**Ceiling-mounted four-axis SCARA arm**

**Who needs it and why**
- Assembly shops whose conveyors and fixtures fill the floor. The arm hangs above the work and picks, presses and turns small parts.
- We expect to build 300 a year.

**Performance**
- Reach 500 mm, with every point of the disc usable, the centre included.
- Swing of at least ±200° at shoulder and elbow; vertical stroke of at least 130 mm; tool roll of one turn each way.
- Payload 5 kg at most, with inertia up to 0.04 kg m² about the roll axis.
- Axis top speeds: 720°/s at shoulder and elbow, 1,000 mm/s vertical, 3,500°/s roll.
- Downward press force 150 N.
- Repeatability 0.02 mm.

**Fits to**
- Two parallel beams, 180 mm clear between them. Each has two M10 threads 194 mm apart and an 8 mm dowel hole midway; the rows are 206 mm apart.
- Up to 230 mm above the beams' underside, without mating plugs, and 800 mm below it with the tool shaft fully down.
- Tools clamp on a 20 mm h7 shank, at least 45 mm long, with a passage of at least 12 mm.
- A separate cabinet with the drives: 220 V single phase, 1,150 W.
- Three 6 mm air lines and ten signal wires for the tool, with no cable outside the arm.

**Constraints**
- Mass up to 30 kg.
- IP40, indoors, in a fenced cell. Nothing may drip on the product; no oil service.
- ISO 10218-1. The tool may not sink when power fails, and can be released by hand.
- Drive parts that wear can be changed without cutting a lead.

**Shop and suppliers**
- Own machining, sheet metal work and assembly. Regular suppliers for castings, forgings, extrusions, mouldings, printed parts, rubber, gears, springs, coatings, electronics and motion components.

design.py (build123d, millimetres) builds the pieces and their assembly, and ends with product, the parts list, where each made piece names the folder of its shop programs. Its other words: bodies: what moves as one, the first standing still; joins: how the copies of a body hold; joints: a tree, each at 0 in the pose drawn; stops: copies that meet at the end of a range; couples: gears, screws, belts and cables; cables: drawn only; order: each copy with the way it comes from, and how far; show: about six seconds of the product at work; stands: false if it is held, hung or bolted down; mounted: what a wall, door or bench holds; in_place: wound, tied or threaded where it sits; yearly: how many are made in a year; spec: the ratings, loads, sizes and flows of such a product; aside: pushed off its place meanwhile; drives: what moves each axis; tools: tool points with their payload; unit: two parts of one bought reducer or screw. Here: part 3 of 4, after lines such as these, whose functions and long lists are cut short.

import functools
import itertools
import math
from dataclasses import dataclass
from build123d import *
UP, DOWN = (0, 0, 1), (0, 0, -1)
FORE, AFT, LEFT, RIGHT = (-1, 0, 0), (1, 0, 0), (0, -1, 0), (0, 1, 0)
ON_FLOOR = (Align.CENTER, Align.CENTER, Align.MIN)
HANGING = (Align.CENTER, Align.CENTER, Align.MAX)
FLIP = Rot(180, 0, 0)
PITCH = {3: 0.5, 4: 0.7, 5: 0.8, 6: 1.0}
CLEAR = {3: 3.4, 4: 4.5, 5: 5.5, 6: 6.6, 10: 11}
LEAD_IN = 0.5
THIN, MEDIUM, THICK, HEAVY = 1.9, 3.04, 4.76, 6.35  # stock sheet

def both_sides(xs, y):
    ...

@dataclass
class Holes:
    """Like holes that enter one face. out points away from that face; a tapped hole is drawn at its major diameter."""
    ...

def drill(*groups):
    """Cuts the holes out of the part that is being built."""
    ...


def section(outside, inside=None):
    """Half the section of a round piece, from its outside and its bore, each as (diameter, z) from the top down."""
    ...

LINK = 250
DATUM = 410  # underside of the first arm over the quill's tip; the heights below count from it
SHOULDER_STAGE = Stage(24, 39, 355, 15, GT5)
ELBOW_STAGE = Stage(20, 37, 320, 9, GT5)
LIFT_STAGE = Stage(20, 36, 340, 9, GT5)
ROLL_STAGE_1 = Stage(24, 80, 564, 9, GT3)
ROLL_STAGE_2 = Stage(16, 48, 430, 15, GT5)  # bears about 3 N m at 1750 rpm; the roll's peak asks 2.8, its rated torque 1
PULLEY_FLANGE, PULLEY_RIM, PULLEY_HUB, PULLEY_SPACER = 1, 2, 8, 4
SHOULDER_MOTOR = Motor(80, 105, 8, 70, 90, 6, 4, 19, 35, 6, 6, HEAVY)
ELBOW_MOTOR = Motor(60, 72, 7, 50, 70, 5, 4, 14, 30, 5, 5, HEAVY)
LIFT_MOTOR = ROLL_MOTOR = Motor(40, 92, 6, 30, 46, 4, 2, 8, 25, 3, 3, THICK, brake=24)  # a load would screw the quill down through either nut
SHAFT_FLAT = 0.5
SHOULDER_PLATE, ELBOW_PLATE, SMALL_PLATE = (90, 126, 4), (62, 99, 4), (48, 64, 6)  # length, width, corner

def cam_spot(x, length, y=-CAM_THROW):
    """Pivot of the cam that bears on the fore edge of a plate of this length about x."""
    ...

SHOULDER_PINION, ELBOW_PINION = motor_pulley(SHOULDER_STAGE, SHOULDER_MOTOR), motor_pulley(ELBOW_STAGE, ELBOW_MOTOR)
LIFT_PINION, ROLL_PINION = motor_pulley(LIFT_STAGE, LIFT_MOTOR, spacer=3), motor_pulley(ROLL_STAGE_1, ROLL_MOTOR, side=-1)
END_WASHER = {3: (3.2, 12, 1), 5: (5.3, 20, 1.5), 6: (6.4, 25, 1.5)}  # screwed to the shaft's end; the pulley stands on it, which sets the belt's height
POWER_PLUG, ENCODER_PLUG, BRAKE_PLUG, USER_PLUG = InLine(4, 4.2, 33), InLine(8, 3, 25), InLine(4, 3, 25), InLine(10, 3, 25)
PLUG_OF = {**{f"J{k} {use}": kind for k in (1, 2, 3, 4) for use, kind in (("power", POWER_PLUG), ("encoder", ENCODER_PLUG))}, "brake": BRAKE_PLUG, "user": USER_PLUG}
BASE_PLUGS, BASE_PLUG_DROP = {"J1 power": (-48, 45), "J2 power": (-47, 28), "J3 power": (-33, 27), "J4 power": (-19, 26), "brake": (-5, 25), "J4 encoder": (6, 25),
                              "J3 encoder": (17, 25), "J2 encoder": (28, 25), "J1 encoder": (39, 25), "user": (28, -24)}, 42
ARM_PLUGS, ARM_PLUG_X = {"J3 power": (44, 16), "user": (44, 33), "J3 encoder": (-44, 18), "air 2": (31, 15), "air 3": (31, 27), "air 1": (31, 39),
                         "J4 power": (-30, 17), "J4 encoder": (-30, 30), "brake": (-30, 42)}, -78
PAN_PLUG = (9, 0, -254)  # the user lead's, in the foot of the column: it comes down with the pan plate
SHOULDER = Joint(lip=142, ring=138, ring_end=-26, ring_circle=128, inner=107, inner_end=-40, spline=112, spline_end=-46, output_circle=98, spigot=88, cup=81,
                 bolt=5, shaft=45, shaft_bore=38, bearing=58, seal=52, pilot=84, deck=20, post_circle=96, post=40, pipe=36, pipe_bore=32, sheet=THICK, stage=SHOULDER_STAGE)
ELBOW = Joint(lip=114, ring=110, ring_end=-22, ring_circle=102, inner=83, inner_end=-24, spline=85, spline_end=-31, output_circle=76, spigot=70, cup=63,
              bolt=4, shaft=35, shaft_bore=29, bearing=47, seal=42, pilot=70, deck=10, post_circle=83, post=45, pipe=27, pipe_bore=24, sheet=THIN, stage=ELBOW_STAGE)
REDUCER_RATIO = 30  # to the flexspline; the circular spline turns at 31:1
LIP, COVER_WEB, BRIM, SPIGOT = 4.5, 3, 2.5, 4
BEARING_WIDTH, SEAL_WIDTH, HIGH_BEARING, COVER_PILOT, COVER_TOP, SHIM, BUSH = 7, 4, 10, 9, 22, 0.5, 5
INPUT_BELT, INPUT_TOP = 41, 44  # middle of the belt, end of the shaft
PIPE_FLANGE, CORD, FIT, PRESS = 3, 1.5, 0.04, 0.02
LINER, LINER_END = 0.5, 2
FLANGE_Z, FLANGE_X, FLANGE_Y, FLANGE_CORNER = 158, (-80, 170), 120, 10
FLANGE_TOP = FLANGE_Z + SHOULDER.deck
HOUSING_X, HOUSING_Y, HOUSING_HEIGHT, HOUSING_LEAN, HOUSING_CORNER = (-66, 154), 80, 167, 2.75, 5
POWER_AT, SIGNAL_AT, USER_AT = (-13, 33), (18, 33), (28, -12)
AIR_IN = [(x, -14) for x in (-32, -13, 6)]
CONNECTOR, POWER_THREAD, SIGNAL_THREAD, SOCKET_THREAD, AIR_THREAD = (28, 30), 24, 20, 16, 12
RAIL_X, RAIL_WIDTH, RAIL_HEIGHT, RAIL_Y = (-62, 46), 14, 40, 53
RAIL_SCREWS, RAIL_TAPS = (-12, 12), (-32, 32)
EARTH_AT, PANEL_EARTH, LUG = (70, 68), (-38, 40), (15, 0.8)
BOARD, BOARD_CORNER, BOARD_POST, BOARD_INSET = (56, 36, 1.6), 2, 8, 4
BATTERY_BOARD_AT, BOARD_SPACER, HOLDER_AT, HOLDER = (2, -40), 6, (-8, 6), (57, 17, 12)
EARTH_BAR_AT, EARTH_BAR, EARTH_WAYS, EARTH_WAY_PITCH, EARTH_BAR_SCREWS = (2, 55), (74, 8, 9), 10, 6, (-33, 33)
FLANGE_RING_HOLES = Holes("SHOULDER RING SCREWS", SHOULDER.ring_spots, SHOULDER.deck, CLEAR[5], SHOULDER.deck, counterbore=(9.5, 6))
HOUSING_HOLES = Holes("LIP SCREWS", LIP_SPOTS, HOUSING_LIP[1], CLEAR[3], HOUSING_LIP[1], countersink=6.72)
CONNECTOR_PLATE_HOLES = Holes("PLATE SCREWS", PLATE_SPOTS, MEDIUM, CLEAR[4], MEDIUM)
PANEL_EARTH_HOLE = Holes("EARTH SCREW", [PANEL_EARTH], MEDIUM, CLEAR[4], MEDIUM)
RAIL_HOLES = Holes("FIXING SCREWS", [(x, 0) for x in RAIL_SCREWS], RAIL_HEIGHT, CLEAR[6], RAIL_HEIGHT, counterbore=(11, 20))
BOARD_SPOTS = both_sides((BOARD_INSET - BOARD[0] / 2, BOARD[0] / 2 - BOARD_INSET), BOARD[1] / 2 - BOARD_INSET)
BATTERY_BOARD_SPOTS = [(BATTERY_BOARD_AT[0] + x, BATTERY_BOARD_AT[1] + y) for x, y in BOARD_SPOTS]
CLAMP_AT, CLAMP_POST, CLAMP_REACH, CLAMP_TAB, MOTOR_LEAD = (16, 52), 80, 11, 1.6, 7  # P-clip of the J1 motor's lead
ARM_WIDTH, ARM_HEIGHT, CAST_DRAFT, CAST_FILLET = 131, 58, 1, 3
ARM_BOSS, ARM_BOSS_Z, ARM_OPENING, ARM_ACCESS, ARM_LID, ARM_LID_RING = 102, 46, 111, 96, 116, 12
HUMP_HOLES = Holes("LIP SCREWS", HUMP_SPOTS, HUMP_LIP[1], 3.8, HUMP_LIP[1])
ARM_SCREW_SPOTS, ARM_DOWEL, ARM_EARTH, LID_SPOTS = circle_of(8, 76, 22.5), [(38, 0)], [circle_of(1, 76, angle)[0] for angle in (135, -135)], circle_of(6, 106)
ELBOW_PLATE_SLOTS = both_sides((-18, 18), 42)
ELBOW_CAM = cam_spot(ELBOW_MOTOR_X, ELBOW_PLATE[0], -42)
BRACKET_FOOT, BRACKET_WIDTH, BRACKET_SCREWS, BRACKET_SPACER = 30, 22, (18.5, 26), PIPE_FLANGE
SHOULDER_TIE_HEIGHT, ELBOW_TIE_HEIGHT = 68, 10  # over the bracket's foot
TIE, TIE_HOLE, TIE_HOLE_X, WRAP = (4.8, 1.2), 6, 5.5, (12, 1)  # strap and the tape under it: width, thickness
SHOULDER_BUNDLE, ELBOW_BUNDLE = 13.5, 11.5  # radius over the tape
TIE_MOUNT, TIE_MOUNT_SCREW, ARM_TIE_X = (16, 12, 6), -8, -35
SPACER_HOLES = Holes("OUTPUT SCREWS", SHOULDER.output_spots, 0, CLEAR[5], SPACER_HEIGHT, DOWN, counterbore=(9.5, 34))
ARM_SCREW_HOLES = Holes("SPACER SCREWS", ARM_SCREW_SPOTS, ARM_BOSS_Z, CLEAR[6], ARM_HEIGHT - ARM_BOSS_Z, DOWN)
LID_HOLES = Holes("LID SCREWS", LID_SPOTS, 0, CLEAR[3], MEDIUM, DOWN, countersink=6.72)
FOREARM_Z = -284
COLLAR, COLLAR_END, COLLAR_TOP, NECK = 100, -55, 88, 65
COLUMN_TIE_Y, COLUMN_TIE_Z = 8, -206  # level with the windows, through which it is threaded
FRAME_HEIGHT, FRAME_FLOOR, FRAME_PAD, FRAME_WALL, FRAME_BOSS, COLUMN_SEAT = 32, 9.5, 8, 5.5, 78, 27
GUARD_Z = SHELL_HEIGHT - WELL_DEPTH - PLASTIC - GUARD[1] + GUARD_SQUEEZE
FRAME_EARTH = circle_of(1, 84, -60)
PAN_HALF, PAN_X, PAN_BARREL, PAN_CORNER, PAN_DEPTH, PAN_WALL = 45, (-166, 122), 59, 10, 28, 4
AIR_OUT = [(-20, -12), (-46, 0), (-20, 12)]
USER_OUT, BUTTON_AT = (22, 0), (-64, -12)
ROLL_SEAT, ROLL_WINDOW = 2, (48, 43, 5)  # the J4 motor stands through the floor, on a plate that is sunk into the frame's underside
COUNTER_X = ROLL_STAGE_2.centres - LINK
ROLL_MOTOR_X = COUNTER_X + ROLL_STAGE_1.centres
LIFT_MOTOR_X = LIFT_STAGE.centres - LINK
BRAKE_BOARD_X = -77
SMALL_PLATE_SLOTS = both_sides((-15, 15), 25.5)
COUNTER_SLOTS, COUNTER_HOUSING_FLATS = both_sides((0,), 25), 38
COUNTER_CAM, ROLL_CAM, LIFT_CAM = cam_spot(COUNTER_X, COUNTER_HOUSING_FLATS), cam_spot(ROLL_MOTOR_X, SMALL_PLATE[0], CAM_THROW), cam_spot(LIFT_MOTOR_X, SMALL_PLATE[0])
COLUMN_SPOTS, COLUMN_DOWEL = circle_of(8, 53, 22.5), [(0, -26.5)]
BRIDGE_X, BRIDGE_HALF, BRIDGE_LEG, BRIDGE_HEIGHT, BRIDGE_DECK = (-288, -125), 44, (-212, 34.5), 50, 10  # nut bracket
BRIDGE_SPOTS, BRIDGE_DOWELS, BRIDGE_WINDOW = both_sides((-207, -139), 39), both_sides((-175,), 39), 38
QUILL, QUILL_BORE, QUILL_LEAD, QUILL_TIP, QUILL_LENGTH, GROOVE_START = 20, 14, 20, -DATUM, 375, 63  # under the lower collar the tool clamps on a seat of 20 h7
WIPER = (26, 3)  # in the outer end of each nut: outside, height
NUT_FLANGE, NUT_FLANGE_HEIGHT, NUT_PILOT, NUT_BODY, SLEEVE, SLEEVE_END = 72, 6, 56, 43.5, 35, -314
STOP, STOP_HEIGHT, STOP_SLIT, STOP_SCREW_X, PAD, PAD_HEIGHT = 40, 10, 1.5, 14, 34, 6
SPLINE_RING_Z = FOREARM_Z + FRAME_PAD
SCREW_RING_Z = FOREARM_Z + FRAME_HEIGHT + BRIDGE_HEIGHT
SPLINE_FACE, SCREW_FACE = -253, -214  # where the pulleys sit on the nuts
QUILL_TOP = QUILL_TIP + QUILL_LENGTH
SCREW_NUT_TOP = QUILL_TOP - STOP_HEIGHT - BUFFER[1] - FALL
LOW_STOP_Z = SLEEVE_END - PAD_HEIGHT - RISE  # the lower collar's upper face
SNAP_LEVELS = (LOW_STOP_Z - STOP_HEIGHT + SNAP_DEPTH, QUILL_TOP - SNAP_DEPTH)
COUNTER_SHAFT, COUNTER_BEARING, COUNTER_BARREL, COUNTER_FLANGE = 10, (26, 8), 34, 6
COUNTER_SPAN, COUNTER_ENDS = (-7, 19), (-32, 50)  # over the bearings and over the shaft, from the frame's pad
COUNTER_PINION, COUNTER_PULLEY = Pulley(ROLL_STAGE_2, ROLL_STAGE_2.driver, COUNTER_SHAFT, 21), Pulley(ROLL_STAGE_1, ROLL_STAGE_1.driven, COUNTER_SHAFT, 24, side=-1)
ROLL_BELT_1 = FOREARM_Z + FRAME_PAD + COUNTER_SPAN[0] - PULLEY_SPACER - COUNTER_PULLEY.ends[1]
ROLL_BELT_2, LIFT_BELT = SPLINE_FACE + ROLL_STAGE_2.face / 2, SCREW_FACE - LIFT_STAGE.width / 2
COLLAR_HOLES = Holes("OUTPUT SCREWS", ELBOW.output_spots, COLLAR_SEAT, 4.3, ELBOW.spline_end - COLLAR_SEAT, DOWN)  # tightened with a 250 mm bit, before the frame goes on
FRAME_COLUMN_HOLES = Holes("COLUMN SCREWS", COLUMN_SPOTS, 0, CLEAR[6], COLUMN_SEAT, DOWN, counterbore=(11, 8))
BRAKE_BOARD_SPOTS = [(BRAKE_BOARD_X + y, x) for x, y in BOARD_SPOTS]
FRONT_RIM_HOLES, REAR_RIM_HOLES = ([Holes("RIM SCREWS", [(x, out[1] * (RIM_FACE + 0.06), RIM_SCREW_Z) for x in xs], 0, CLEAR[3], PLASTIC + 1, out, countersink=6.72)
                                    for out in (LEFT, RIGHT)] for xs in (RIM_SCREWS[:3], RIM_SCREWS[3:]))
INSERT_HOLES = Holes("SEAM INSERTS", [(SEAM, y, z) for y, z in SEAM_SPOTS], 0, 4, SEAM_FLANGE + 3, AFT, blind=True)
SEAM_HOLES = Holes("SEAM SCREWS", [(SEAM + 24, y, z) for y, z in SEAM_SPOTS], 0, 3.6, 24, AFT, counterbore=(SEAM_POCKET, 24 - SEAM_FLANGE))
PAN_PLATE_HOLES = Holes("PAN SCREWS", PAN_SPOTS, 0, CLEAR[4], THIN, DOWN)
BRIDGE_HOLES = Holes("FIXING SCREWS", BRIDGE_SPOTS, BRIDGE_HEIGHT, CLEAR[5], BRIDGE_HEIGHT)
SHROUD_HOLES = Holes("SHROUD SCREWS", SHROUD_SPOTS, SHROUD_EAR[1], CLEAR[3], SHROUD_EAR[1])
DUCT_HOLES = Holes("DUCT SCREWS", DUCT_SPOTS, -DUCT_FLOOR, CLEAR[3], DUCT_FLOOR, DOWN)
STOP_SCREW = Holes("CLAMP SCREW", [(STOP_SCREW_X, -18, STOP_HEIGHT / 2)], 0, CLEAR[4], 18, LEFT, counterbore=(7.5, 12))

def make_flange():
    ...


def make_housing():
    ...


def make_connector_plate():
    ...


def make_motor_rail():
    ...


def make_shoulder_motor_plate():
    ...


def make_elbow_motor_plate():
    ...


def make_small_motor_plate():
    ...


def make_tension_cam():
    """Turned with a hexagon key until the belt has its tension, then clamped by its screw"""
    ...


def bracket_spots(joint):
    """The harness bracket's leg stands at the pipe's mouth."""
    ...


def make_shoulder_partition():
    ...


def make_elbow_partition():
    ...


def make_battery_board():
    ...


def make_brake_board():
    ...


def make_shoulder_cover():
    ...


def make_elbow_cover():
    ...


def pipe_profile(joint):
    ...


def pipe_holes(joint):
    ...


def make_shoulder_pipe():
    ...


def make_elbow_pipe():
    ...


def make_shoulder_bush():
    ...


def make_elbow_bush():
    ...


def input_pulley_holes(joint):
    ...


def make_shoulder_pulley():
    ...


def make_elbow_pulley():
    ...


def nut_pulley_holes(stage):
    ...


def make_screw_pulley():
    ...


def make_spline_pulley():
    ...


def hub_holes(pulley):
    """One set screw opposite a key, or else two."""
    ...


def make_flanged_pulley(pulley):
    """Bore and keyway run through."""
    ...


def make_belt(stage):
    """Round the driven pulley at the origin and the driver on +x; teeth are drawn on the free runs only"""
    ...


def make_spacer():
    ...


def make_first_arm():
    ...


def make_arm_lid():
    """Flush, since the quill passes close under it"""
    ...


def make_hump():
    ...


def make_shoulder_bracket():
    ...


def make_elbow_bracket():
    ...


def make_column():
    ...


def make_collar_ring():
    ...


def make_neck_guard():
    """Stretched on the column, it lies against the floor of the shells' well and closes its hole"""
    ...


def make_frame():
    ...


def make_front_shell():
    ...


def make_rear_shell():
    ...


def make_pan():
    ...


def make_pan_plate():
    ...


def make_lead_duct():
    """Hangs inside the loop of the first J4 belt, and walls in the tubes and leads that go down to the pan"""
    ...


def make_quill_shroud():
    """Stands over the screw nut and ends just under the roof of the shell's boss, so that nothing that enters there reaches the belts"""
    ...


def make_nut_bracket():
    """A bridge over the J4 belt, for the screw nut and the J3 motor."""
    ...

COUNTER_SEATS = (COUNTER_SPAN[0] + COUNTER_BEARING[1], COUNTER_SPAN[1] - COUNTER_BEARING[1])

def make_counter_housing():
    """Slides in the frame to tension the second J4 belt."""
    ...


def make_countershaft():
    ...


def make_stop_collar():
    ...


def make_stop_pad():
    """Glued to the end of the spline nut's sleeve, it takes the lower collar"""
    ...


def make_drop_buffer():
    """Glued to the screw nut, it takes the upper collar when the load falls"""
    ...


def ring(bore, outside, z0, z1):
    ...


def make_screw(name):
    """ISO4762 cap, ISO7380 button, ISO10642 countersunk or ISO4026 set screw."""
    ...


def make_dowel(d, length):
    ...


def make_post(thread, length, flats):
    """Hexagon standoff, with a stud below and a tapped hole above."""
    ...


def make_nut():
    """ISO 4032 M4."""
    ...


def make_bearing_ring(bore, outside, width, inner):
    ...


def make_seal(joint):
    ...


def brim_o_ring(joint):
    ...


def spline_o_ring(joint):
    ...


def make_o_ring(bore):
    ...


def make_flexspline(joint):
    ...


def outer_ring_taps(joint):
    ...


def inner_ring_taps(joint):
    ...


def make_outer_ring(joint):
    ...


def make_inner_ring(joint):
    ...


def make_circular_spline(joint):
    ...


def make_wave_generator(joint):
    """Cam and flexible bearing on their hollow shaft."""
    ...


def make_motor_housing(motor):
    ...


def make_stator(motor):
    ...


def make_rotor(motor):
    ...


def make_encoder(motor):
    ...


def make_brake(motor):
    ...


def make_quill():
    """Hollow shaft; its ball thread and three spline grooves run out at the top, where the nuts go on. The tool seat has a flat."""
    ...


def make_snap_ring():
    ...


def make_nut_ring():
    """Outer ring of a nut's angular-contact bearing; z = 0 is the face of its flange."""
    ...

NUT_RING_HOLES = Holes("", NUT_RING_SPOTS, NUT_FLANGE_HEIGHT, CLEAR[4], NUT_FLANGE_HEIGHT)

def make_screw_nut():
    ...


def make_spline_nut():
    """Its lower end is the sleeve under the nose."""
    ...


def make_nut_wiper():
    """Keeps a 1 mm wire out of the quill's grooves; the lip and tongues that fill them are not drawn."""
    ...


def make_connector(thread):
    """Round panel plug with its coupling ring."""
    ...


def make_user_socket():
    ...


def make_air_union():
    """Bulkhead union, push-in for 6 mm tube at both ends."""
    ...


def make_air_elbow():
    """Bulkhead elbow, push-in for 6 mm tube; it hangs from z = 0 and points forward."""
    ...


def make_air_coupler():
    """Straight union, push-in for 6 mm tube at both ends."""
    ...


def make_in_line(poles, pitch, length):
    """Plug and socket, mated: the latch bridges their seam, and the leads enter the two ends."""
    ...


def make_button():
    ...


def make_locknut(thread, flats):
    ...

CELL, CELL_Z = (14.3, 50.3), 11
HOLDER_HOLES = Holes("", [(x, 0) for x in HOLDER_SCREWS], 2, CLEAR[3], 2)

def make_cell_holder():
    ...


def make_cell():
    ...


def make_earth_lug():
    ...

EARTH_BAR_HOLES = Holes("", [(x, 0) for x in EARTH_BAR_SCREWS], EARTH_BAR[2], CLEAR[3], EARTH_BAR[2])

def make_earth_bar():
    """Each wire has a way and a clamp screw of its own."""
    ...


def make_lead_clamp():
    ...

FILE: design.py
TIE_GAP = TIE_HOLE_X - 1.7  # half the room between the strap's two legs


def make_cable_tie(radius, back=None):
    """Round the harness, and through two holes in a bracket; with back, through the column's wall, outside which it locks."""
    reach = back or radius + THIN
    with BuildPart() as part:
        with BuildSketch():
            for out, mode in ((TIE[1], Mode.ADD), (0, Mode.SUBTRACT)):
                Circle(radius + out, mode=mode)
                Rectangle(2 * (TIE_GAP + out), reach + out, align=(Align.CENTER, Align.MIN), mode=mode)
        extrude(amount=TIE[0] / 2, both=True)
        with Locations((0, back + 3 if back else -radius - 3, 0)):
            Box(7, 5, 7.5)
    return part.part


def make_wrap(radius):
    return ring(2 * (radius - WRAP[1]), 2 * radius, -WRAP[0] / 2, WRAP[0] / 2)


TIE_MOUNT_HOLE = Holes("", [(TIE_MOUNT_SCREW, 0)], TIE_MOUNT[2], CLEAR[3], TIE_MOUNT[2], counterbore=(6.2, TIE_MOUNT[2] - 2))


def make_tie_mount():
    """A saddle, with the strap's tunnel at x = 0."""
    tunnel = TIE_MOUNT[2] - THIN - TIE[1] - 0.3
    with BuildPart() as part:
        with Locations((TIE_MOUNT_SCREW / 2, 0)):
            Box(*TIE_MOUNT, align=ON_FLOOR)
        with Locations((0, 0, tunnel)):
            Box(TIE[0] + 0.4, TIE_MOUNT[1], TIE_MOUNT[2], align=ON_FLOOR, mode=Mode.SUBTRACT)
        with Locations((0, 0, TIE_MOUNT[2])):
            Box(TIE[0] + 0.4, 2 * TIE_GAP - 0.1, THIN, align=HANGING)
        drill(TIE_MOUNT_HOLE)
    return part.part


def make_liner(joint):
    """Slit along its length, it curls up to go in; its flares spring out over the pipe's two mouths, so that the twisting leads touch no metal."""
    bore, end = joint.pipe_bore, pipe_profile(joint)[0][-1][1]
    outside = [(bore + 2, PIPE_FLANGE), (bore, PIPE_FLANGE - 1), (bore, end + LEAD_IN), (bore + 1.5, end - 0.25), (bore + 1.5, end - LINER_END)]
    with BuildPart() as part:
        revolve(section(outside, [(d - 2 * LINER, z) for d, z in outside]), revolution_arc=354)
    return part.part


# ================================================================ places
AT_SHOULDER, AT_ELBOW, AT_QUILL = (Pos(-k * LINK, 0, DATUM) for k in range(3))
AT_FLANGE = AT_SHOULDER * Pos(Z=FLANGE_Z)
AT_HOUSING = AT_SHOULDER * Pos(Z=FLANGE_TOP)
AT_SPACER = AT_SHOULDER * Pos(Z=ARM_HEIGHT)
AT_HUMP = AT_ELBOW * Pos(Z=ARM_HEIGHT)
AT_FRAME = AT_ELBOW * Pos(Z=FOREARM_Z)
AT_PAN_PLATE = AT_FRAME * Pos(Z=-PAN_DEPTH - THIN)
AT_BRIDGE = AT_FRAME * Pos(Z=FRAME_HEIGHT)
AT_COUNTER = AT_FRAME * Pos(COUNTER_X, 0, FRAME_PAD)
AT_SPLINE_RING, AT_SCREW_RING = AT_QUILL * Pos(Z=SPLINE_RING_Z), AT_QUILL * Pos(Z=SCREW_RING_Z)
AT_SPLINE_PULLEY, AT_SCREW_PULLEY = AT_QUILL * Pos(Z=SPLINE_FACE), AT_QUILL * Pos(Z=SCREW_FACE) * FLIP
AT_SHOULDER_MOTOR = AT_HOUSING * Pos(SHOULDER_STAGE.centres, 0, RAIL_HEIGHT + SHOULDER_MOTOR.plate)
AT_ELBOW_MOTOR = AT_HUMP * Pos(ELBOW_STAGE.centres, 0, ELBOW_MOTOR.plate)
AT_LIFT_MOTOR = AT_BRIDGE * Pos(LIFT_MOTOR_X, 0, BRIDGE_HEIGHT + LIFT_MOTOR.plate)
AT_ROLL_MOTOR = AT_FRAME * Pos(ROLL_MOTOR_X, 0, ROLL_SEAT)
UNDER_ROLL_PLATE = AT_ROLL_MOTOR * Pos(Z=-ROLL_MOTOR.plate) * FLIP
AT_SHOULDER_PARTITION, AT_ELBOW_PARTITION = AT_FLANGE * Pos(Z=SHOULDER.partition), AT_ELBOW * Pos(Z=ELBOW.partition)
ON_PARTITION = AT_SHOULDER_PARTITION * Pos(Z=SHOULDER.sheet)
ON_ELBOW_PARTITION = AT_ELBOW_PARTITION * Pos(Z=ELBOW.sheet)
AT_PANEL = AT_HOUSING * Pos(Z=HOUSING_HEIGHT)
AT_SHOULDER_BELT, AT_ELBOW_BELT = AT_FLANGE * Pos(Z=INPUT_BELT), AT_ELBOW * Pos(Z=INPUT_BELT)
AT_LIFT_BELT, AT_ROLL_BELT_1, AT_ROLL_BELT_2 = AT_QUILL * Pos(Z=LIFT_BELT), AT_ELBOW * Pos(COUNTER_X, 0, ROLL_BELT_1), AT_QUILL * Pos(Z=ROLL_BELT_2)
AT_BATTERY_BOARD = AT_PANEL * Pos(*BATTERY_BOARD_AT, -BOARD_SPACER) * FLIP
AT_BRAKE_BOARD = AT_FRAME * Pos(BRAKE_BOARD_X, 0, FRAME_PAD + BOARD_POST) * Rot(Z=90)
AT_HOLDER, AT_EARTH_BAR = AT_PANEL * Pos(*HOLDER_AT) * FLIP, AT_PANEL * Pos(*EARTH_BAR_AT) * FLIP
AT_BASE_BRACKET = ON_PARTITION * Pos(SHOULDER.pipe_bore / 2, 0, BRACKET_SPACER + THIN) * Rot(Z=-90)
AT_ELBOW_BRACKET = ON_ELBOW_PARTITION * Pos(ELBOW.pipe_bore / 2, 0, BRACKET_SPACER + THIN) * Rot(Z=-90)
AT_TIE_MOUNT = AT_SHOULDER * Pos(ARM_TIE_X, 0, ARM_BOSS_Z) * FLIP
AT_BASE_TIE, AT_ELBOW_TIE = AT_BASE_BRACKET * Pos(0, -SHOULDER_BUNDLE, SHOULDER_TIE_HEIGHT), AT_ELBOW_BRACKET * Pos(0, -ELBOW_BUNDLE, ELBOW_TIE_HEIGHT)
AT_ARM_TIE = AT_SHOULDER * Plane((ARM_TIE_X, 0, ARM_BOSS_Z - TIE_MOUNT[2] - SHOULDER_BUNDLE), x_dir=RIGHT, z_dir=AFT).location
AT_COLUMN_TIE = AT_ELBOW * Pos(0, COLUMN_TIE_Y, COLUMN_TIE_Z)
AT_CAMS = [AT_HOUSING * Pos(*cam_spot(SHOULDER_STAGE.centres, SHOULDER_PLATE[0], -RAIL_Y), RAIL_HEIGHT), AT_SHOULDER * Pos(*ELBOW_CAM, ARM_HEIGHT),
           AT_FRAME * Pos(*COUNTER_CAM, FRAME_PAD), AT_FRAME * Pos(*ROLL_CAM, ROLL_SEAT) * FLIP, AT_BRIDGE * Pos(*LIFT_CAM, BRIDGE_HEIGHT)]
AT_CLAMP = ON_PARTITION * Pos(*CLAMP_AT, CLAMP_POST)
AT_LUGS = [AT_HOUSING * Pos(*EARTH_AT), AT_SHOULDER * Pos(*ARM_EARTH[0], ARM_BOSS_Z) * Rot(Z=-45) * FLIP, AT_BRIDGE * Pos(*FRAME_EARTH[0]) * Rot(Z=180),
           AT_SHOULDER * Pos(*ARM_EARTH[1], ARM_BOSS_Z) * Rot(Z=45) * FLIP, AT_PANEL * Pos(*PANEL_EARTH) * Rot(Z=90) * FLIP]
STOP_TURN = 150
AT_STOPS = [AT_QUILL * Pos(Z=LOW_STOP_Z) * Rot(Z=STOP_TURN) * FLIP, AT_QUILL * Pos(Z=QUILL_TOP - STOP_HEIGHT) * Rot(Z=STOP_TURN)]
AT_COUNTER_PINION = AT_ROLL_BELT_2 * Pos(ROLL_STAGE_2.centres, 0)
AT_BASE_PLUGS = {name: AT_PANEL * Plane((x, y, -BASE_PLUG_DROP), x_dir=RIGHT, z_dir=DOWN).location for name, (x, y) in BASE_PLUGS.items()}

AT_ARM_PLUGS = {name: AT_SHOULDER * Plane((ARM_PLUG_X, y, z), x_dir=UP if y > 0 else DOWN, z_dir=FORE).location for name, (y, z) in ARM_PLUGS.items()}
AT_PAN_PLUGS = {"user": AT_ELBOW * Pos(*PAN_PLUG) * FLIP}
AT_RAILS = [AT_HOUSING * Pos(SHOULDER_STAGE.centres, y) for y in (-RAIL_Y, RAIL_Y)]
SET_SCREW, SPRING_WASHER, WASHER = 6, 0.5, {4: (4.3, 9, 0.8), 5: (5.3, 10, 1), 6: (6.4, 12, 1.6)}

# Every screw goes in with thread locker, of a kind that spares ABS at the covers; the earth screws have spring washers instead.
SCREWS = {
    "Shoulder ring screw": "ISO4762 M5x30", "Shoulder output screw": "ISO4762 M5x35", "Spacer screw": "ISO4762 M6x25", "Rail screw": "ISO4762 M6x30",
    "Shoulder motor screw": "ISO4762 M6x14", "Shoulder plate screw": "ISO4762 M6x20", "Elbow ring screw": "ISO4762 M4x25", "Elbow output screw": "ISO4762 M4x35",
    "Elbow motor screw": "ISO4762 M5x12", "Small motor screw": "ISO4762 M4x10", "Plate screw": "ISO4762 M4x14", "Set screw": "ISO4026 M4x6",
    "Partition screw": "ISO4762 M4x10", "Pipe screw": "ISO7380 M3x6", "Board screw": "ISO7380 M3x6", "Holder screw": "ISO7380 M3x5", "Earth screw": "ISO4762 M4x8",
    "Housing screw": "ISO10642 M3x10", "Panel screw": "ISO7380 M4x10", "Lid screw": "ISO10642 M3x10", "Hump screw": "ISO7380 M3x8", "Bracket screw": "ISO7380 M3x8",
    "Column screw": "ISO4762 M6x30", "Nut ring screw": "ISO4762 M4x14", "Nut pulley screw": "ISO4762 M4x16", "Bridge screw": "ISO4762 M5x60",
    "Counter screw": "ISO4762 M5x14", "Stop screw": "ISO4762 M4x16", "Pan screw": "ISO7380 M4x40", "Rim screw": "ISO10642 M3x8", "Seam screw": "ISO4762 M3x8",
    "Clamp screw": "ISO4762 M4x8", "Cam screw": "ISO4762 M4x10", "Battery board screw": "ISO7380 M3x10", "Earth bar screw": "ISO4762 M3x12",
    "Shoulder end screw": "ISO4762 M6x14", "Elbow end screw": "ISO4762 M5x12", "Small end screw": "ISO7380 M3x10", "Duct screw": "ISO7380 M3x8", "Shroud screw": "ISO7380 M3x10"}
OUTSIDE_SCREWS = [f"{name} screw" for name in ("Housing", "Panel", "Lid", "Hump", "Stop", "Pan", "Rim", "Seam")]


def screws(name, place, *groups, above=0):
    return [place * spot * make_screw(SCREWS[name]) for holes in groups for spot in holes.seats(above)]


def copies_at(piece, place, spots, z=0):
    return [place * Pos(x, y, z) * piece for x, y in spots]


def screws_at(name, place, spots, z):
    return copies_at(make_screw(SCREWS[name]), place, spots, z)


def washers(d, place, spots, z=0):
    return copies_at(ring(*WASHER[d][:2], 0, WASHER[d][2]), place, spots, z)


def set_screws(place, shaft, z, ways=(FORE, LEFT)):
    """Their tips bear on the shaft's flats."""
    r = shaft / 2 - SHAFT_FLAT + SET_SCREW
    return [place * Plane((out[0] * r, out[1] * r, z), z_dir=out).location * make_screw(SCREWS["Set screw"]) for out in ways]


def hub_screws(place, pulley):
    return set_screws(place, pulley.bore, pulley.screw_z, [holes.out for holes in hub_holes(pulley)])


def on_shaft(place, motor, pulley):
    """Where a motor's pulley stands: on the end washer."""
    return place * Pos(Z=-motor.shaft_length - pulley.spacer - pulley.ends[0])


AT_SHOULDER_PINION, AT_ELBOW_PINION = on_shaft(AT_SHOULDER_MOTOR, SHOULDER_MOTOR, SHOULDER_PINION), on_shaft(AT_ELBOW_MOTOR, ELBOW_MOTOR, ELBOW_PINION)
AT_LIFT_PINION, AT_ROLL_PINION = on_shaft(AT_LIFT_MOTOR, LIFT_MOTOR, LIFT_PINION), on_shaft(AT_ROLL_MOTOR, ROLL_MOTOR, ROLL_PINION)


def end_washer(place, pulley, motor):
    bore, outside, thickness = END_WASHER[motor.end_screw]
    return place * Pos(Z=pulley.ends[0]) * ring(bore, outside, -thickness, 0)


def end_screw(name, place, pulley, motor):
    return place * Pos(Z=pulley.ends[0] - END_WASHER[motor.end_screw][2]) * FLIP * make_screw(SCREWS[name])


def in_line(kind):
    """Every plug of this kind, from the base to the pan."""
    piece = make_in_line(kind.poles, kind.pitch, kind.length)
    return [place * piece for places in (AT_BASE_PLUGS, AT_ARM_PLUGS, AT_PAN_PLUGS) for name, place in places.items() if PLUG_OF.get(name) is kind]


def input_bearings(joint, place, inner):
    piece = make_bearing_ring(joint.shaft, joint.bearing, BEARING_WIDTH, inner)
    return [place * Pos(Z=z) * piece for z in (HIGH_BEARING, joint.low_bearing)]


def input_shim(joint, place):
    return place * Pos(Z=joint.low_bearing - SHIM) * ring(joint.seal, joint.bearing - 0.2, 0, SHIM)


def counter_bearings(inner):
    piece = make_bearing_ring(COUNTER_SHAFT, *COUNTER_BEARING, inner)
    return [AT_COUNTER * Pos(Z=z) * piece for z in (COUNTER_SEATS[1], COUNTER_SPAN[0])]


if __name__ == "__main__":
    assembly = Compound(children=[
        AT_FLANGE * make_flange(),  # Mounting flange-1
        AT_HOUSING * make_housing(),  # Base housing-1
        *screws("Housing screw", AT_HOUSING, HOUSING_HOLES),  # Housing screw
        AT_PANEL * make_connector_plate(),  # Connector plate-1
        *screws("Panel screw", AT_PANEL, CONNECTOR_PLATE_HOLES, PANEL_EARTH_HOLE),  # Panel screw
        *copies_at(make_connector(POWER_THREAD), AT_PANEL, [POWER_AT], MEDIUM),  # Power connector
        *copies_at(make_connector(SIGNAL_THREAD), AT_PANEL, [SIGNAL_AT], MEDIUM),  # Signal connector
        *copies_at(make_locknut(POWER_THREAD, 27), AT_PANEL, [POWER_AT]),  # Power connector nut
        *copies_at(make_locknut(SIGNAL_THREAD, 24), AT_PANEL, [SIGNAL_AT]),  # Connector nut
        *copies_at(make_air_union(), AT_PANEL, AIR_IN, MEDIUM),  # Air union
        *copies_at(make_locknut(AIR_THREAD, 14), AT_PANEL, AIR_IN),  # Bulkhead nut
        *copies_at(make_user_socket(), AT_PANEL, [USER_AT], MEDIUM),  # User socket
        *copies_at(make_locknut(SOCKET_THREAD, 19), AT_PANEL, [USER_AT]),  # Socket nut
        *[place * make_earth_lug() for place in AT_LUGS],  # Earth lug
        *[place * Pos(Z=LUG[1]) * ring(*WASHER[4][:2], 0, SPRING_WASHER) for place in AT_LUGS],  # Earth washer
        *[place * Pos(Z=LUG[1] + SPRING_WASHER) * make_screw(SCREWS["Earth screw"]) for place in AT_LUGS[:-1]],  # Earth screw
        AT_LUGS[-1] * Pos(Z=LUG[1] + SPRING_WASHER) * make_nut(),  # Earth nut-1
        AT_EARTH_BAR * make_earth_bar(),  # Earth bar-1
        *screws("Earth bar screw", AT_EARTH_BAR, EARTH_BAR_HOLES),  # Earth bar screw
        *[place * make_tension_cam() for place in AT_CAMS],  # Tension cam
        *[place * Pos(Z=MEDIUM) * make_screw(SCREWS["Cam screw"]) for place in AT_CAMS],  # Cam screw

        AT_FLANGE * make_shoulder_cover(),  # Shoulder cover-1
        AT_FLANGE * make_flexspline(SHOULDER),  # Shoulder flexspline-1
        AT_FLANGE * make_outer_ring(SHOULDER),  # Shoulder outer ring-1
        AT_FLANGE * make_inner_ring(SHOULDER),  # Shoulder inner ring-1
        AT_FLANGE * make_circular_spline(SHOULDER),  # Shoulder circular spline-1
        AT_FLANGE * make_wave_generator(SHOULDER),  # Shoulder wave generator-1
        *input_bearings(SHOULDER, AT_FLANGE, True),  # Shoulder bearing inner
        *input_bearings(SHOULDER, AT_FLANGE, False),  # Shoulder bearing outer
        AT_FLANGE * Pos(Z=SHOULDER.low_seal) * make_seal(SHOULDER),  # Shoulder seal-1
        input_shim(SHOULDER, AT_FLANGE),  # Shoulder shim-1
        AT_FLANGE * Pos(Z=SHOULDER.bush) * make_shoulder_bush(),  # Shoulder bush-1
        AT_FLANGE * Pos(Z=-COVER_WEB - 0.6) * make_o_ring(brim_o_ring(SHOULDER)),  # Shoulder cover O-ring-1
        AT_FLANGE * Pos(Z=SHOULDER.spline_end - SPIGOT + 0.55) * make_o_ring(spline_o_ring(SHOULDER)),  # Shoulder output O-ring-1
        *screws("Shoulder ring screw", AT_FLANGE, FLANGE_RING_HOLES),  # Shoulder ring screw
        AT_SHOULDER_BELT * make_shoulder_pulley(),  # Shoulder pulley-1
        *set_screws(AT_SHOULDER_BELT, SHOULDER.shaft, input_pulley_holes(SHOULDER)[0].spots[0][2]),  # Set screw
        AT_SHOULDER_BELT * make_belt(SHOULDER_STAGE),  # Shoulder belt-1
        AT_SHOULDER_PINION * make_flanged_pulley(SHOULDER_PINION),  # Shoulder motor pulley-1
        end_washer(AT_SHOULDER_PINION, SHOULDER_PINION, SHOULDER_MOTOR),  # Shoulder end washer-1
        end_screw("Shoulder end screw", AT_SHOULDER_PINION, SHOULDER_PINION, SHOULDER_MOTOR),  # Shoulder end screw-1
        *hub_screws(AT_SHOULDER_PINION, SHOULDER_PINION),  # Set screw
        *copies_at(make_motor_rail(), AT_HOUSING, both_sides([SHOULDER_STAGE.centres], RAIL_Y)),  # Motor rail
        *[screw for place in AT_RAILS for screw in screws("Rail screw", place, RAIL_HOLES)],  # Rail screw
        AT_SHOULDER_MOTOR * Pos(Z=-SHOULDER_MOTOR.plate) * make_shoulder_motor_plate(),  # Shoulder motor plate-1
        *washers(6, AT_SHOULDER_MOTOR, both_sides(RAIL_TAPS, RAIL_Y)),  # Washer M6
        *screws_at("Shoulder plate screw", AT_SHOULDER_MOTOR, both_sides(RAIL_TAPS, RAIL_Y), WASHER[6][2]),  # Shoulder plate screw
        AT_SHOULDER_MOTOR * make_motor_housing(SHOULDER_MOTOR),  # Shoulder motor housing-1
        AT_SHOULDER_MOTOR * make_stator(SHOULDER_MOTOR),  # Shoulder stator-1
        AT_SHOULDER_MOTOR * make_rotor(SHOULDER_MOTOR),  # Shoulder rotor-1
        AT_SHOULDER_MOTOR * make_encoder(SHOULDER_MOTOR),  # Shoulder encoder-1
        *screws_at("Shoulder motor screw", AT_SHOULDER_MOTOR, SHOULDER_MOTOR.spots, SHOULDER_MOTOR.flange),  # Shoulder motor screw
        *copies_at(make_post(4, SHOULDER.post, 7), AT_HOUSING, SHOULDER.post_spots),  # Shoulder post
        AT_SHOULDER_PARTITION * make_shoulder_partition(),  # Shoulder partition-1
        *screws_at("Partition screw", ON_PARTITION, SHOULDER.post_spots, 0),  # Partition screw
        ON_PARTITION * make_shoulder_pipe(),  # Shoulder pipe-1
        *screws("Pipe screw", ON_PARTITION, pipe_holes(SHOULDER)),  # Pipe screw
        ON_PARTITION * make_liner(SHOULDER),  # Shoulder liner-1
        *copies_at(ring(3.2, 6, 0, BRACKET_SPACER), ON_PARTITION, bracket_spots(SHOULDER)),  # Bracket spacer
        AT_BASE_BRACKET * make_shoulder_bracket(),  # Shoulder harness bracket-1
        *screws_at("Bracket screw", AT_BASE_BRACKET, [(0, y) for y in BRACKET_SCREWS], 0),  # Bracket screw
        *[place * make_wrap(SHOULDER_BUNDLE) for place in (AT_BASE_TIE, AT_ARM_TIE)],  # Shoulder wrap
        *[place * make_cable_tie(SHOULDER_BUNDLE) for place in (AT_BASE_TIE, AT_ARM_TIE)],  # Shoulder cable tie
        AT_CLAMP * Pos(Z=-CLAMP_POST) * make_post(4, CLAMP_POST, 7),  # Clamp post-1
        AT_CLAMP * make_lead_clamp(),  # Cable clamp-1
        AT_CLAMP * Pos(Z=CLAMP_TAB) * make_screw(SCREWS["Clamp screw"]),  # Clamp screw-1
        *copies_at(ring(3.2, 6, -BOARD_SPACER, 0), AT_PANEL, BATTERY_BOARD_SPOTS),  # Board spacer
        AT_BATTERY_BOARD * make_battery_board(),  # Battery board-1
        *screws_at("Battery board screw", AT_BATTERY_BOARD, BOARD_SPOTS, BOARD[2]),  # Battery board screw
        AT_HOLDER * make_cell_holder(),  # Cell holder-1
        *screws("Holder screw", AT_HOLDER, HOLDER_HOLES),  # Holder screw
        AT_HOLDER * Pos(-CELL[1] / 2, 0, CELL_Z) * Rot(Y=90) * make_cell(),  # Backup cell-1

        AT_SPACER * make_spacer(),  # Shoulder spacer-1
        *screws("Shoulder output screw", AT_SPACER, SPACER_HOLES),  # Shoulder output screw
        *copies_at(make_dowel(6, 16), AT_SPACER, ARM_DOWEL, -7),  # Spacer dowel
        AT_SHOULDER * make_first_arm(),  # First arm-1
        *screws("Spacer screw", AT_SHOULDER, ARM_SCREW_HOLES),  # Spacer screw
        AT_TIE_MOUNT * make_tie_mount(),  # Tie mount-1
        *screws("Bracket screw", AT_TIE_MOUNT, TIE_MOUNT_HOLE),  # Bracket screw
        AT_SHOULDER * make_arm_lid(),  # Arm lid-1
        *screws("Lid screw", AT_SHOULDER, LID_HOLES),  # Lid screw
        AT_HUMP * make_hump(),  # Hump cover-1
        *screws("Hump screw", AT_HUMP, HUMP_HOLES),  # Hump screw

        AT_ELBOW * make_elbow_cover(),  # Elbow cover-1
        AT_ELBOW * make_flexspline(ELBOW),  # Elbow flexspline-1
        AT_ELBOW * make_outer_ring(ELBOW),  # Elbow outer ring-1
        AT_ELBOW * make_inner_ring(ELBOW),  # Elbow inner ring-1
        AT_ELBOW * make_circular_spline(ELBOW),  # Elbow circular spline-1
        AT_ELBOW * make_wave_generator(ELBOW),  # Elbow wave generator-1
        *input_bearings(ELBOW, AT_ELBOW, True),  # Elbow bearing inner
        *input_bearings(ELBOW, AT_ELBOW, False),  # Elbow bearing outer
        AT_ELBOW * Pos(Z=ELBOW.low_seal) * make_seal(ELBOW),  # Elbow seal-1
        input_shim(ELBOW, AT_ELBOW),  # Elbow shim-1
        AT_ELBOW * Pos(Z=ELBOW.bush) * make_elbow_bush(),  # Elbow bush-1
        AT_ELBOW * Pos(Z=-COVER_WEB - 0.6) * make_o_ring(brim_o_ring(ELBOW)),  # Elbow cover O-ring-1
        AT_ELBOW * Pos(Z=ELBOW.spline_end - SPIGOT + 0.55) * make_o_ring(spline_o_ring(ELBOW)),  # Elbow output O-ring-1
        *screws_at("Elbow ring screw", AT_ELBOW, ELBOW.ring_spots, ELBOW.deck),  # Elbow ring screw
        AT_ELBOW_BELT * make_elbow_pulley(),  # Elbow pulley-1
        *set_screws(AT_ELBOW_BELT, ELBOW.shaft, input_pulley_holes(ELBOW)[0].spots[0][2]),  # Set screw
        AT_ELBOW_BELT * make_belt(ELBOW_STAGE),  # Elbow belt-1
        AT_ELBOW_PINION * make_flanged_pulley(ELBOW_PINION),  # Elbow motor pulley-1
        end_washer(AT_ELBOW_PINION, ELBOW_PINION, ELBOW_MOTOR),  # Elbow end washer-1
        end_screw("Elbow end screw", AT_ELBOW_PINION, ELBOW_PINION, ELBOW_MOTOR),  # Elbow end screw-1
        *hub_screws(AT_ELBOW_PINION, ELBOW_PINION),  # Set screw
        AT_ELBOW_MOTOR * Pos(Z=-ELBOW_MOTOR.plate) * make_elbow_motor_plate(),  # Elbow motor plate-1
        *washers(4, AT_ELBOW_MOTOR, ELBOW_PLATE_SLOTS),  # Washer M4
        *screws_at("Plate screw", AT_ELBOW_MOTOR, ELBOW_PLATE_SLOTS, WASHER[4][2]),  # Plate screw
        AT_ELBOW_MOTOR * make_motor_housing(ELBOW_MOTOR),  # Elbow motor housing-1
        AT_ELBOW_MOTOR * make_stator(ELBOW_MOTOR),  # Elbow stator-1
        AT_ELBOW_MOTOR * make_rotor(ELBOW_MOTOR),  # Elbow rotor-1
        AT_ELBOW_MOTOR * make_encoder(ELBOW_MOTOR),  # Elbow encoder-1
        *screws_at("Elbow motor screw", AT_ELBOW_MOTOR, ELBOW_MOTOR.spots, ELBOW_MOTOR.flange),  # Elbow motor screw
        *copies_at(make_post(4, ELBOW.post, 7), AT_ELBOW, ELBOW.post_spots, ELBOW.deck),  # Elbow post
        AT_ELBOW_PARTITION * make_elbow_partition(),  # Elbow partition-1
        *screws_at("Partition screw", AT_ELBOW_PARTITION, ELBOW.post_spots, ELBOW.sheet),  # Partition screw
        ON_ELBOW_PARTITION * make_elbow_pipe(),  # Elbow pipe-1
        *screws("Pipe screw", ON_ELBOW_PARTITION, pipe_holes(ELBOW)),  # Pipe screw
        ON_ELBOW_PARTITION * make_liner(ELBOW),  # Elbow liner-1
        *copies_at(ring(3.2, 6, 0, BRACKET_SPACER), ON_ELBOW_PARTITION, bracket_spots(ELBOW)),  # Bracket spacer
        AT_ELBOW_BRACKET * make_elbow_bracket(),  # Elbow harness bracket-1
        *screws_at("Bracket screw", AT_ELBOW_BRACKET, [(0, y) for y in BRACKET_SCREWS], 0),  # Bracket screw
        *[place * make_wrap(ELBOW_BUNDLE) for place in (AT_ELBOW_TIE, AT_COLUMN_TIE)],  # Elbow wrap
        AT_ELBOW_TIE * make_cable_tie(ELBOW_BUNDLE),  # Elbow cable tie-1

        AT_ELBOW * make_column(),  # Elbow column-1
        AT_ELBOW * make_collar_ring(),  # Collar ring-1
        *screws("Elbow output screw", AT_ELBOW, COLLAR_HOLES),  # Elbow output screw
        AT_FRAME * Pos(Z=GUARD_Z) * make_neck_guard(),  # Neck guard-1
        AT_FRAME * make_frame(),  # Forearm frame-1
        *copies_at(make_dowel(5, 14), AT_FRAME, COLUMN_DOWEL, COLUMN_SEAT - 7),  # Frame dowel
        *copies_at(make_dowel(5, 14), AT_BRIDGE, BRIDGE_DOWELS, -7),  # Frame dowel
        *screws("Column screw", AT_FRAME, FRAME_COLUMN_HOLES),  # Column screw
        AT_COLUMN_TIE * make_cable_tie(ELBOW_BUNDLE, NECK / 2 - COLUMN_TIE_Y),  # Column cable tie-1
        AT_FRAME * make_lead_duct(),  # Lead duct-1
        *screws("Duct screw", AT_FRAME, DUCT_HOLES),  # Duct screw
        *copies_at(make_post(3, BOARD_POST, 5.5), AT_FRAME, BRAKE_BOARD_SPOTS, FRAME_PAD),  # Board post
        AT_BRAKE_BOARD * make_brake_board(),  # Brake board-1
        *screws_at("Board screw", AT_BRAKE_BOARD, BOARD_SPOTS, BOARD[2]),  # Board screw

        AT_SPLINE_RING * make_nut_ring(),  # Spline nut ring-1
        AT_SPLINE_RING * make_spline_nut(),  # Spline nut-1
        *screws("Nut ring screw", AT_SPLINE_RING, NUT_RING_HOLES),  # Nut ring screw
        AT_SPLINE_PULLEY * make_spline_pulley(),  # Spline pulley-1
        *screws("Nut pulley screw", AT_SPLINE_PULLEY, nut_pulley_holes(ROLL_STAGE_2)),  # Nut pulley screw
        AT_ROLL_BELT_2 * make_belt(ROLL_STAGE_2),  # Second roll belt-1
        AT_COUNTER * make_counter_housing(),  # Countershaft housing-1
        AT_COUNTER * make_countershaft(),  # Countershaft-1
        *counter_bearings(True),  # Counter bearing inner
        *counter_bearings(False),  # Counter bearing outer
        *[AT_COUNTER * Pos(Z=z) * ring(COUNTER_SHAFT + 0.1, 14, 0, PULLEY_SPACER) for z in (COUNTER_SPAN[1], COUNTER_SPAN[0] - PULLEY_SPACER)],  # Pulley spacer
        *washers(5, AT_COUNTER, COUNTER_SLOTS, COUNTER_FLANGE),  # Washer M5
        *screws_at("Counter screw", AT_COUNTER, COUNTER_SLOTS, COUNTER_FLANGE + WASHER[5][2]),  # Counter screw
        AT_COUNTER_PINION * make_flanged_pulley(COUNTER_PINION),  # Counter pinion-1
        *hub_screws(AT_COUNTER_PINION, COUNTER_PINION),  # Set screw
        AT_ROLL_BELT_1 * make_flanged_pulley(COUNTER_PULLEY),  # Counter pulley-1
        *hub_screws(AT_ROLL_BELT_1, COUNTER_PULLEY),  # Set screw
        AT_ROLL_BELT_1 * make_belt(ROLL_STAGE_1),  # First roll belt-1
        AT_ROLL_PINION * make_flanged_pulley(ROLL_PINION),  # Roll motor pulley-1
        end_washer(AT_ROLL_PINION, ROLL_PINION, ROLL_MOTOR),  # Small end washer-1
        end_screw("Small end screw", AT_ROLL_PINION, ROLL_PINION, ROLL_MOTOR),  # Small end screw-1
        *hub_screws(AT_ROLL_PINION, ROLL_PINION),  # Set screw
        AT_ROLL_MOTOR * Pos(Z=-ROLL_MOTOR.plate) * make_small_motor_plate(),  # Small motor plate-1
        *washers(4, UNDER_ROLL_PLATE, SMALL_PLATE_SLOTS),  # Washer M4
        *screws_at("Plate screw", UNDER_ROLL_PLATE, SMALL_PLATE_SLOTS, WASHER[4][2]),  # Plate screw
        AT_ROLL_MOTOR * make_motor_housing(ROLL_MOTOR),  # Roll motor housing-1
        AT_ROLL_MOTOR * make_stator(ROLL_MOTOR),  # Roll stator-1
        AT_ROLL_MOTOR * make_rotor(ROLL_MOTOR),  # Roll rotor-1
        AT_ROLL_MOTOR * make_brake(ROLL_MOTOR),  # Roll brake-1
        AT_ROLL_MOTOR * make_encoder(ROLL_MOTOR),  # Roll encoder-1
        *screws_at("Small motor screw", AT_ROLL_MOTOR, ROLL_MOTOR.spots, ROLL_MOTOR.flange),  # Small motor screw

        AT_BRIDGE * make_nut_bracket(),  # Nut bracket-1
        *screws("Bridge screw", AT_BRIDGE, BRIDGE_HOLES),  # Bridge screw
        AT_SCREW_RING * make_nut_ring(),  # Screw nut ring-1
        AT_SCREW_RING * make_screw_nut(),  # Screw nut-1
        *[AT_QUILL * Pos(Z=z) * make_nut_wiper() for z in (SLEEVE_END, SCREW_NUT_TOP - WIPER[1])],  # Nut wiper
        *screws("Nut ring screw", AT_SCREW_RING, NUT_RING_HOLES),  # Nut ring screw
        AT_SCREW_PULLEY * make_screw_pulley(),  # Screw pulley-1
        *screws("Nut pulley screw", AT_SCREW_PULLEY, nut_pulley_holes(LIFT_STAGE)),  # Nut pulley screw
        AT_LIFT_BELT * make_belt(LIFT_STAGE),  # Lift belt-1
        AT_LIFT_PINION * make_flanged_pulley(LIFT_PINION),  # Lift motor pulley-1
        AT_LIFT_PINION * Pos(Z=LIFT_PINION.ends[0]) * ring(3.2, 6, 0, LIFT_PINION.spacer),  # End spacer-1
        end_washer(AT_LIFT_PINION, LIFT_PINION, LIFT_MOTOR),  # Small end washer-2
        end_screw("Small end screw", AT_LIFT_PINION, LIFT_PINION, LIFT_MOTOR),  # Small end screw-2
        *hub_screws(AT_LIFT_PINION, LIFT_PINION),  # Set screw
        AT_LIFT_MOTOR * Pos(Z=-LIFT_MOTOR.plate) * make_small_motor_plate(),  # Small motor plate-2
        *washers(4, AT_LIFT_MOTOR, SMALL_PLATE_SLOTS),  # Washer M4
        *screws_at("Plate screw", AT_LIFT_MOTOR, SMALL_PLATE_SLOTS, WASHER[4][2]),  # Plate screw
        AT_LIFT_MOTOR * make_motor_housing(LIFT_MOTOR),  # Lift motor housing-1
        AT_LIFT_MOTOR * make_stator(LIFT_MOTOR),  # Lift stator-1
        AT_LIFT_MOTOR * make_rotor(LIFT_MOTOR),  # Lift rotor-1
        AT_LIFT_MOTOR * make_brake(LIFT_MOTOR),  # Lift brake-1
        AT_LIFT_MOTOR * make_encoder(LIFT_MOTOR),  # Lift encoder-1
        *screws_at("Small motor screw", AT_LIFT_MOTOR, LIFT_MOTOR.spots, LIFT_MOTOR.flange),  # Small motor screw
        AT_QUILL * Pos(Z=QUILL_TIP) * make_quill(),  # Quill-1
        *[place * make_stop_collar() for place in AT_STOPS],  # Stop collar
        *[screw for place in AT_STOPS for screw in screws("Stop screw", place, STOP_SCREW)],  # Stop screw
        AT_QUILL * Pos(Z=SLEEVE_END - PAD_HEIGHT) * make_stop_pad(),  # Stop pad-1
        *[AT_QUILL * Pos(Z=z) * make_snap_ring() for z in SNAP_LEVELS],  # Snap ring
        AT_QUILL * Pos(Z=SCREW_NUT_TOP) * make_drop_buffer(),  # Drop buffer-1
        AT_SCREW_RING * make_quill_shroud(),  # Quill shroud-1
        *screws("Shroud screw", AT_SCREW_RING, SHROUD_HOLES),  # Shroud screw

        AT_FRAME * make_pan(),  # Bottom pan-1
        AT_PAN_PLATE * make_pan_plate(),  # Pan plate-1
        *screws("Pan screw", AT_PAN_PLATE, PAN_PLATE_HOLES),  # Pan screw
        *copies_at(make_air_elbow(), AT_PAN_PLATE, AIR_OUT),  # Air elbow
        AT_PAN_PLATE * Pos(*BUTTON_AT) * FLIP * make_button(),  # Brake button-1
        *copies_at(make_locknut(AIR_THREAD, 14), AT_PAN_PLATE, [*AIR_OUT, BUTTON_AT], THIN + 3),  # Bulkhead nut
        AT_PAN_PLATE * Pos(*USER_OUT) * FLIP * make_user_socket(),  # User socket-2
        *copies_at(make_locknut(SOCKET_THREAD, 19), AT_PAN_PLATE, [USER_OUT], THIN + 3),  # Socket nut
        AT_FRAME * make_front_shell(),  # Front shell-1
        *[AT_FRAME * spot * ring(3, 4, -4, 0) for spot in INSERT_HOLES.seats()],  # Seam insert
        AT_FRAME * make_rear_shell(),  # Rear shell-1
        *screws("Rim screw", AT_FRAME, *FRONT_RIM_HOLES, *REAR_RIM_HOLES),  # Rim screw
        *screws("Seam screw", AT_FRAME, SEAM_HOLES),  # Seam screw

        *in_line(POWER_PLUG),  # Power plug
        *in_line(ENCODER_PLUG),  # Encoder plug
        *in_line(BRAKE_PLUG),  # Brake plug
        *in_line(USER_PLUG),  # User plug
        *[place * make_air_coupler() for name, place in AT_ARM_PLUGS.items() if name not in PLUG_OF],  # Air coupler
    ])


# ================================================================ the product
def named(*items):
    """Copies by name: "Flange" is its first copy, ("Screw", 4) the first four, ("Screw", 5, 8) the fifth to the eighth."""
    out = []
    for item in items:
        name, *span = (item, 1) if isinstance(item, str) else item
        out += [f"{name}-{k}" for k in range(span[0] if len(span) > 1 else 1, span[-1] + 1)]
    return out


def made(name, material, finish):
    return {name: {"folder": name.lower().replace(" ", "_"), "material": material, "finish": finish}}


def bought(name, what, finish, grams, material="steel", threads=()):
    return {name: {"bought": what, "finish": finish, "material": material, "grams": grams, **({"threads": list(threads)} if threads else {})}}


def thread(male, d, pitch, z0, z1):
    return {"male": male, "d": d, "pitch": pitch, "from": [0, 0, z0], "to": [0, 0, z1]}


def tapped(holes):
    return [{"male": False, "d": holes.d, "pitch": PITCH[holes.d], "from": list(p.origin), "to": list(p.offset(-holes.depth).origin)} for p in holes.planes()]


def standoff(name, length):
    return bought(name, f"hexagon standoff M4 x {length}", ZINC, round(0.3 * length), threads=[thread(True, 4, 0.7, 0, -8), thread(False, 4, 0.7, length, length - 10)])


def reducer_pieces(name, joint, size, rpm, bearing, spline_finish, grams):
    unit = f"strain wave reducer size {size}, {REDUCER_RATIO}:1, hollow shaft, packed with grease, {rpm} rpm at most, with sealed crossed-roller bearing"
    ball = f"ball bearing {bearing}-2RZ C3, {joint.shaft} x {joint.bearing} x {BEARING_WIDTH}, non-contact seals, greased for life"
    return {**bought(f"{name} flexspline", unit, BLACK, grams[0]),
            **bought(f"{name} outer ring", unit, BLACK, grams[1], threads=tapped(outer_ring_taps(joint))),
            **bought(f"{name} inner ring", unit, BLACK, grams[2], threads=tapped(inner_ring_taps(joint))),
            **bought(f"{name} circular spline", unit, spline_finish, grams[3]),
            **bought(f"{name} wave generator", unit, "steel", grams[4]),
            **bought(f"{name} bearing inner", ball, "steel", grams[5]), **bought(f"{name} bearing outer", ball, "steel", grams[6]),
            **bought(f"{name} seal", f"shaft seal {joint.shaft} x {joint.seal} x {SEAL_WIDTH}, FKM, springless grease lip, 10 m/s", "brown rubber", 3, "rubber FKM"),
            **bought(f"{name} shim", f"shim ring {joint.seal} x {joint.bearing} x {SHIM}", "steel", grams[7]),  # picked to leave the input shaft 0.05 to 0.1 of end play
            f"{name} cover O-ring": {"bought": f"ORING {brim_o_ring(joint)}x{CORD}"}, f"{name} output O-ring": {"bought": f"ORING {spline_o_ring(joint)}x{CORD}"},
            f"{name} liner": {"bought": f"slit PTFE sleeve {joint.pipe_bore} x {LINER}, flared", "finish": "white plastic", "material": "PTFE", "grams": round(joint.pipe_bore / 2), "flexible": True},
            **bought(f"{name} wrap", f"self-fusing silicone tape, {WRAP[0]} wide", "black rubber", 1, "silicone"),
            **standoff(f"{name} post", joint.post)}


def motor_pieces(name, motor, watts, grams):
    unit = f"AC servo motor 220 V {watts} W, {motor.frame} mm frame, 3000 rpm rated, 7000 at most, 23-bit absolute encoder" + (", brake 24 V 0.32 N m" if motor.brake else "")
    parts = [("motor housing", "black paint", "aluminium"), ("stator", "copper", "steel"), ("rotor", "steel", "steel"), ("encoder", "dark grey plastic", "PBT-GF30"), ("brake", "black paint", "steel")]
    return {k: v for (part, finish, material), g in zip(parts, grams) for k, v in bought(f"{name} {part}", unit, finish, g, material, tapped(motor.end_tap) * (part == "rotor")).items()}


def pulley_piece(name, pulley, grams):
    fixing = f"keyway {pulley.key} DIN 6885 and set screw" if pulley.key else "two set screws"
    what = f"flanged timing pulley {pulley.stage.tooth.name} with hub, {pulley.teeth} teeth, for {pulley.stage.width} wide, through bore {pulley.bore} H7, {fixing}"
    return bought(name, what, "aluminium", grams, "aluminium", [t for holes in hub_holes(pulley) for t in tapped(holes)])


def stage_pieces(belt, name, pulley, grams):
    stage = pulley.stage
    return {**bought(belt, f"toothed belt {stage.length}-{stage.tooth.name}-{stage.width}", "black rubber", round(stage.width * stage.length * stage.tooth.pitch / 1250), "rubber CR"),
            **pulley_piece(name, pulley, grams)}


def washer_piece(name, motor, grams):
    return bought(name, "wide steel washer {} x {} x {}".format(*END_WASHER[motor.end_screw]), ZINC, grams)


def plug_piece(name, kind, rating, grams):
    return bought(name, f"in-line crimp plug with its socket, keyed and latched, {kind.poles} poles at {kind.pitch} mm, {rating}", "black plastic", grams, "PA6 V0")


def hinge(name, on, moves, place, **more):
    return {"name": name, "type": "hinge", "on": on, "moves": moves, "at": list(place.position), "axis": UP, **more}


def belt_couple(follows, drive, follower, leader, belt):
    return {"follows": follows, "drive": drive, "between": named(follower, leader), "belt": f"{belt}-1"}


def put(*items, way=UP, travel=60):
    return {"put": [items[0]] if str(items[0]).startswith("@") else named(*items), "from": way, "travel": travel}


def laid_on(name, how="wound"):
    return {"put": named(name), "in_place": how}


def group(name, *steps):
    return {"group": name, "steps": list(steps)}


def reducer_steps(name, output, output_screws, first_set_screw, *ring):
    """A joint is built on the bench, with its output piece and its pulley; teeth, cup, cam and the room over the seal's lip are packed with grease; cover and output piece go on warm."""
    unit = [f"{name} {part}" for part in ("flexspline", "outer ring", "inner ring", "circular spline", "wave generator")]
    bearing = lambda k: [(f"{name} bearing inner", k, k), (f"{name} bearing outer", k, k)]
    return [group(f"{name} bottom", put(output), *ring, put(f"{name} bush"), put(f"{name} seal"), put(f"{name} shim")),
            group(f"{name} unit", put(*unit), put(*bearing(1)), put(*bearing(2), way=DOWN), put(f"{name} cover O-ring"), put(f"{name} output O-ring", way=DOWN),
                  put(f"{name} cover"), put(f"@{name} bottom", way=DOWN), put((output_screws, 16), way=DOWN), put(f"{name} pulley"),
                  put(("Set screw", first_set_screw, first_set_screw), way=FORE, travel=20), put(("Set screw", first_set_screw + 1, first_set_screw + 1), way=LEFT, travel=20))]


def earth_steps(k, way):
    return [put((f"Earth {part}", k, k), way=way) for part in ("lug", "washer", "screw")]


def arm_earth_steps(k, side):
    """The lug goes in through the lid's opening."""
    return [{"put": [f"Earth lug-{k}"], "path": [[0, 0, -15], [8, -8 * side, 0], [0, 0, -50]]}, *earth_steps(k, DOWN)[1:]]


def arm_plug_step(copy, y, z):
    """A plug goes up through the lid's opening, forward along the middle of the arm, and aside over the rib."""
    rise = ARM_HEIGHT / 2 - z
    aside = [[0, 0, rise], [0, -y, 0]]
    return {"put": [copy], "path": [*(aside if rise > 0 else aside[::-1]), [POWER_PLUG.length / 2 - ARM_PLUG_X, 0, 0], [0, 0, -ARM_HEIGHT]]}


def cam_steps(k, way=UP):
    return [put(("Tension cam", k, k), way=way), put(("Cam screw", k, k), way=way)]


def motor_steps(name, mount, set_screw, *end):
    """mount: its plate and its screws, if they go on now; end: what goes on the shaft's end."""
    parts = [f"{name} {part}" for part in ("motor housing", "stator", "rotor", "encoder")] + ([f"{name} brake"] if name in ("Lift", "Roll") else [])
    return group(f"{name} motor", put(*parts), *[put(item, way=way) for item, way in zip(mount, (DOWN, UP))], *[put(item, way=DOWN) for item in (f"{name} motor pulley", *end)],
                 put(("Set screw", set_screw, set_screw), way=FORE, travel=20))


# ---------------------------------------------------------------- the harness
def point(body, x, y, z, way):
    return [body, [round(x, 1), round(y, 1), round(DATUM + z, 1)], list(way)]
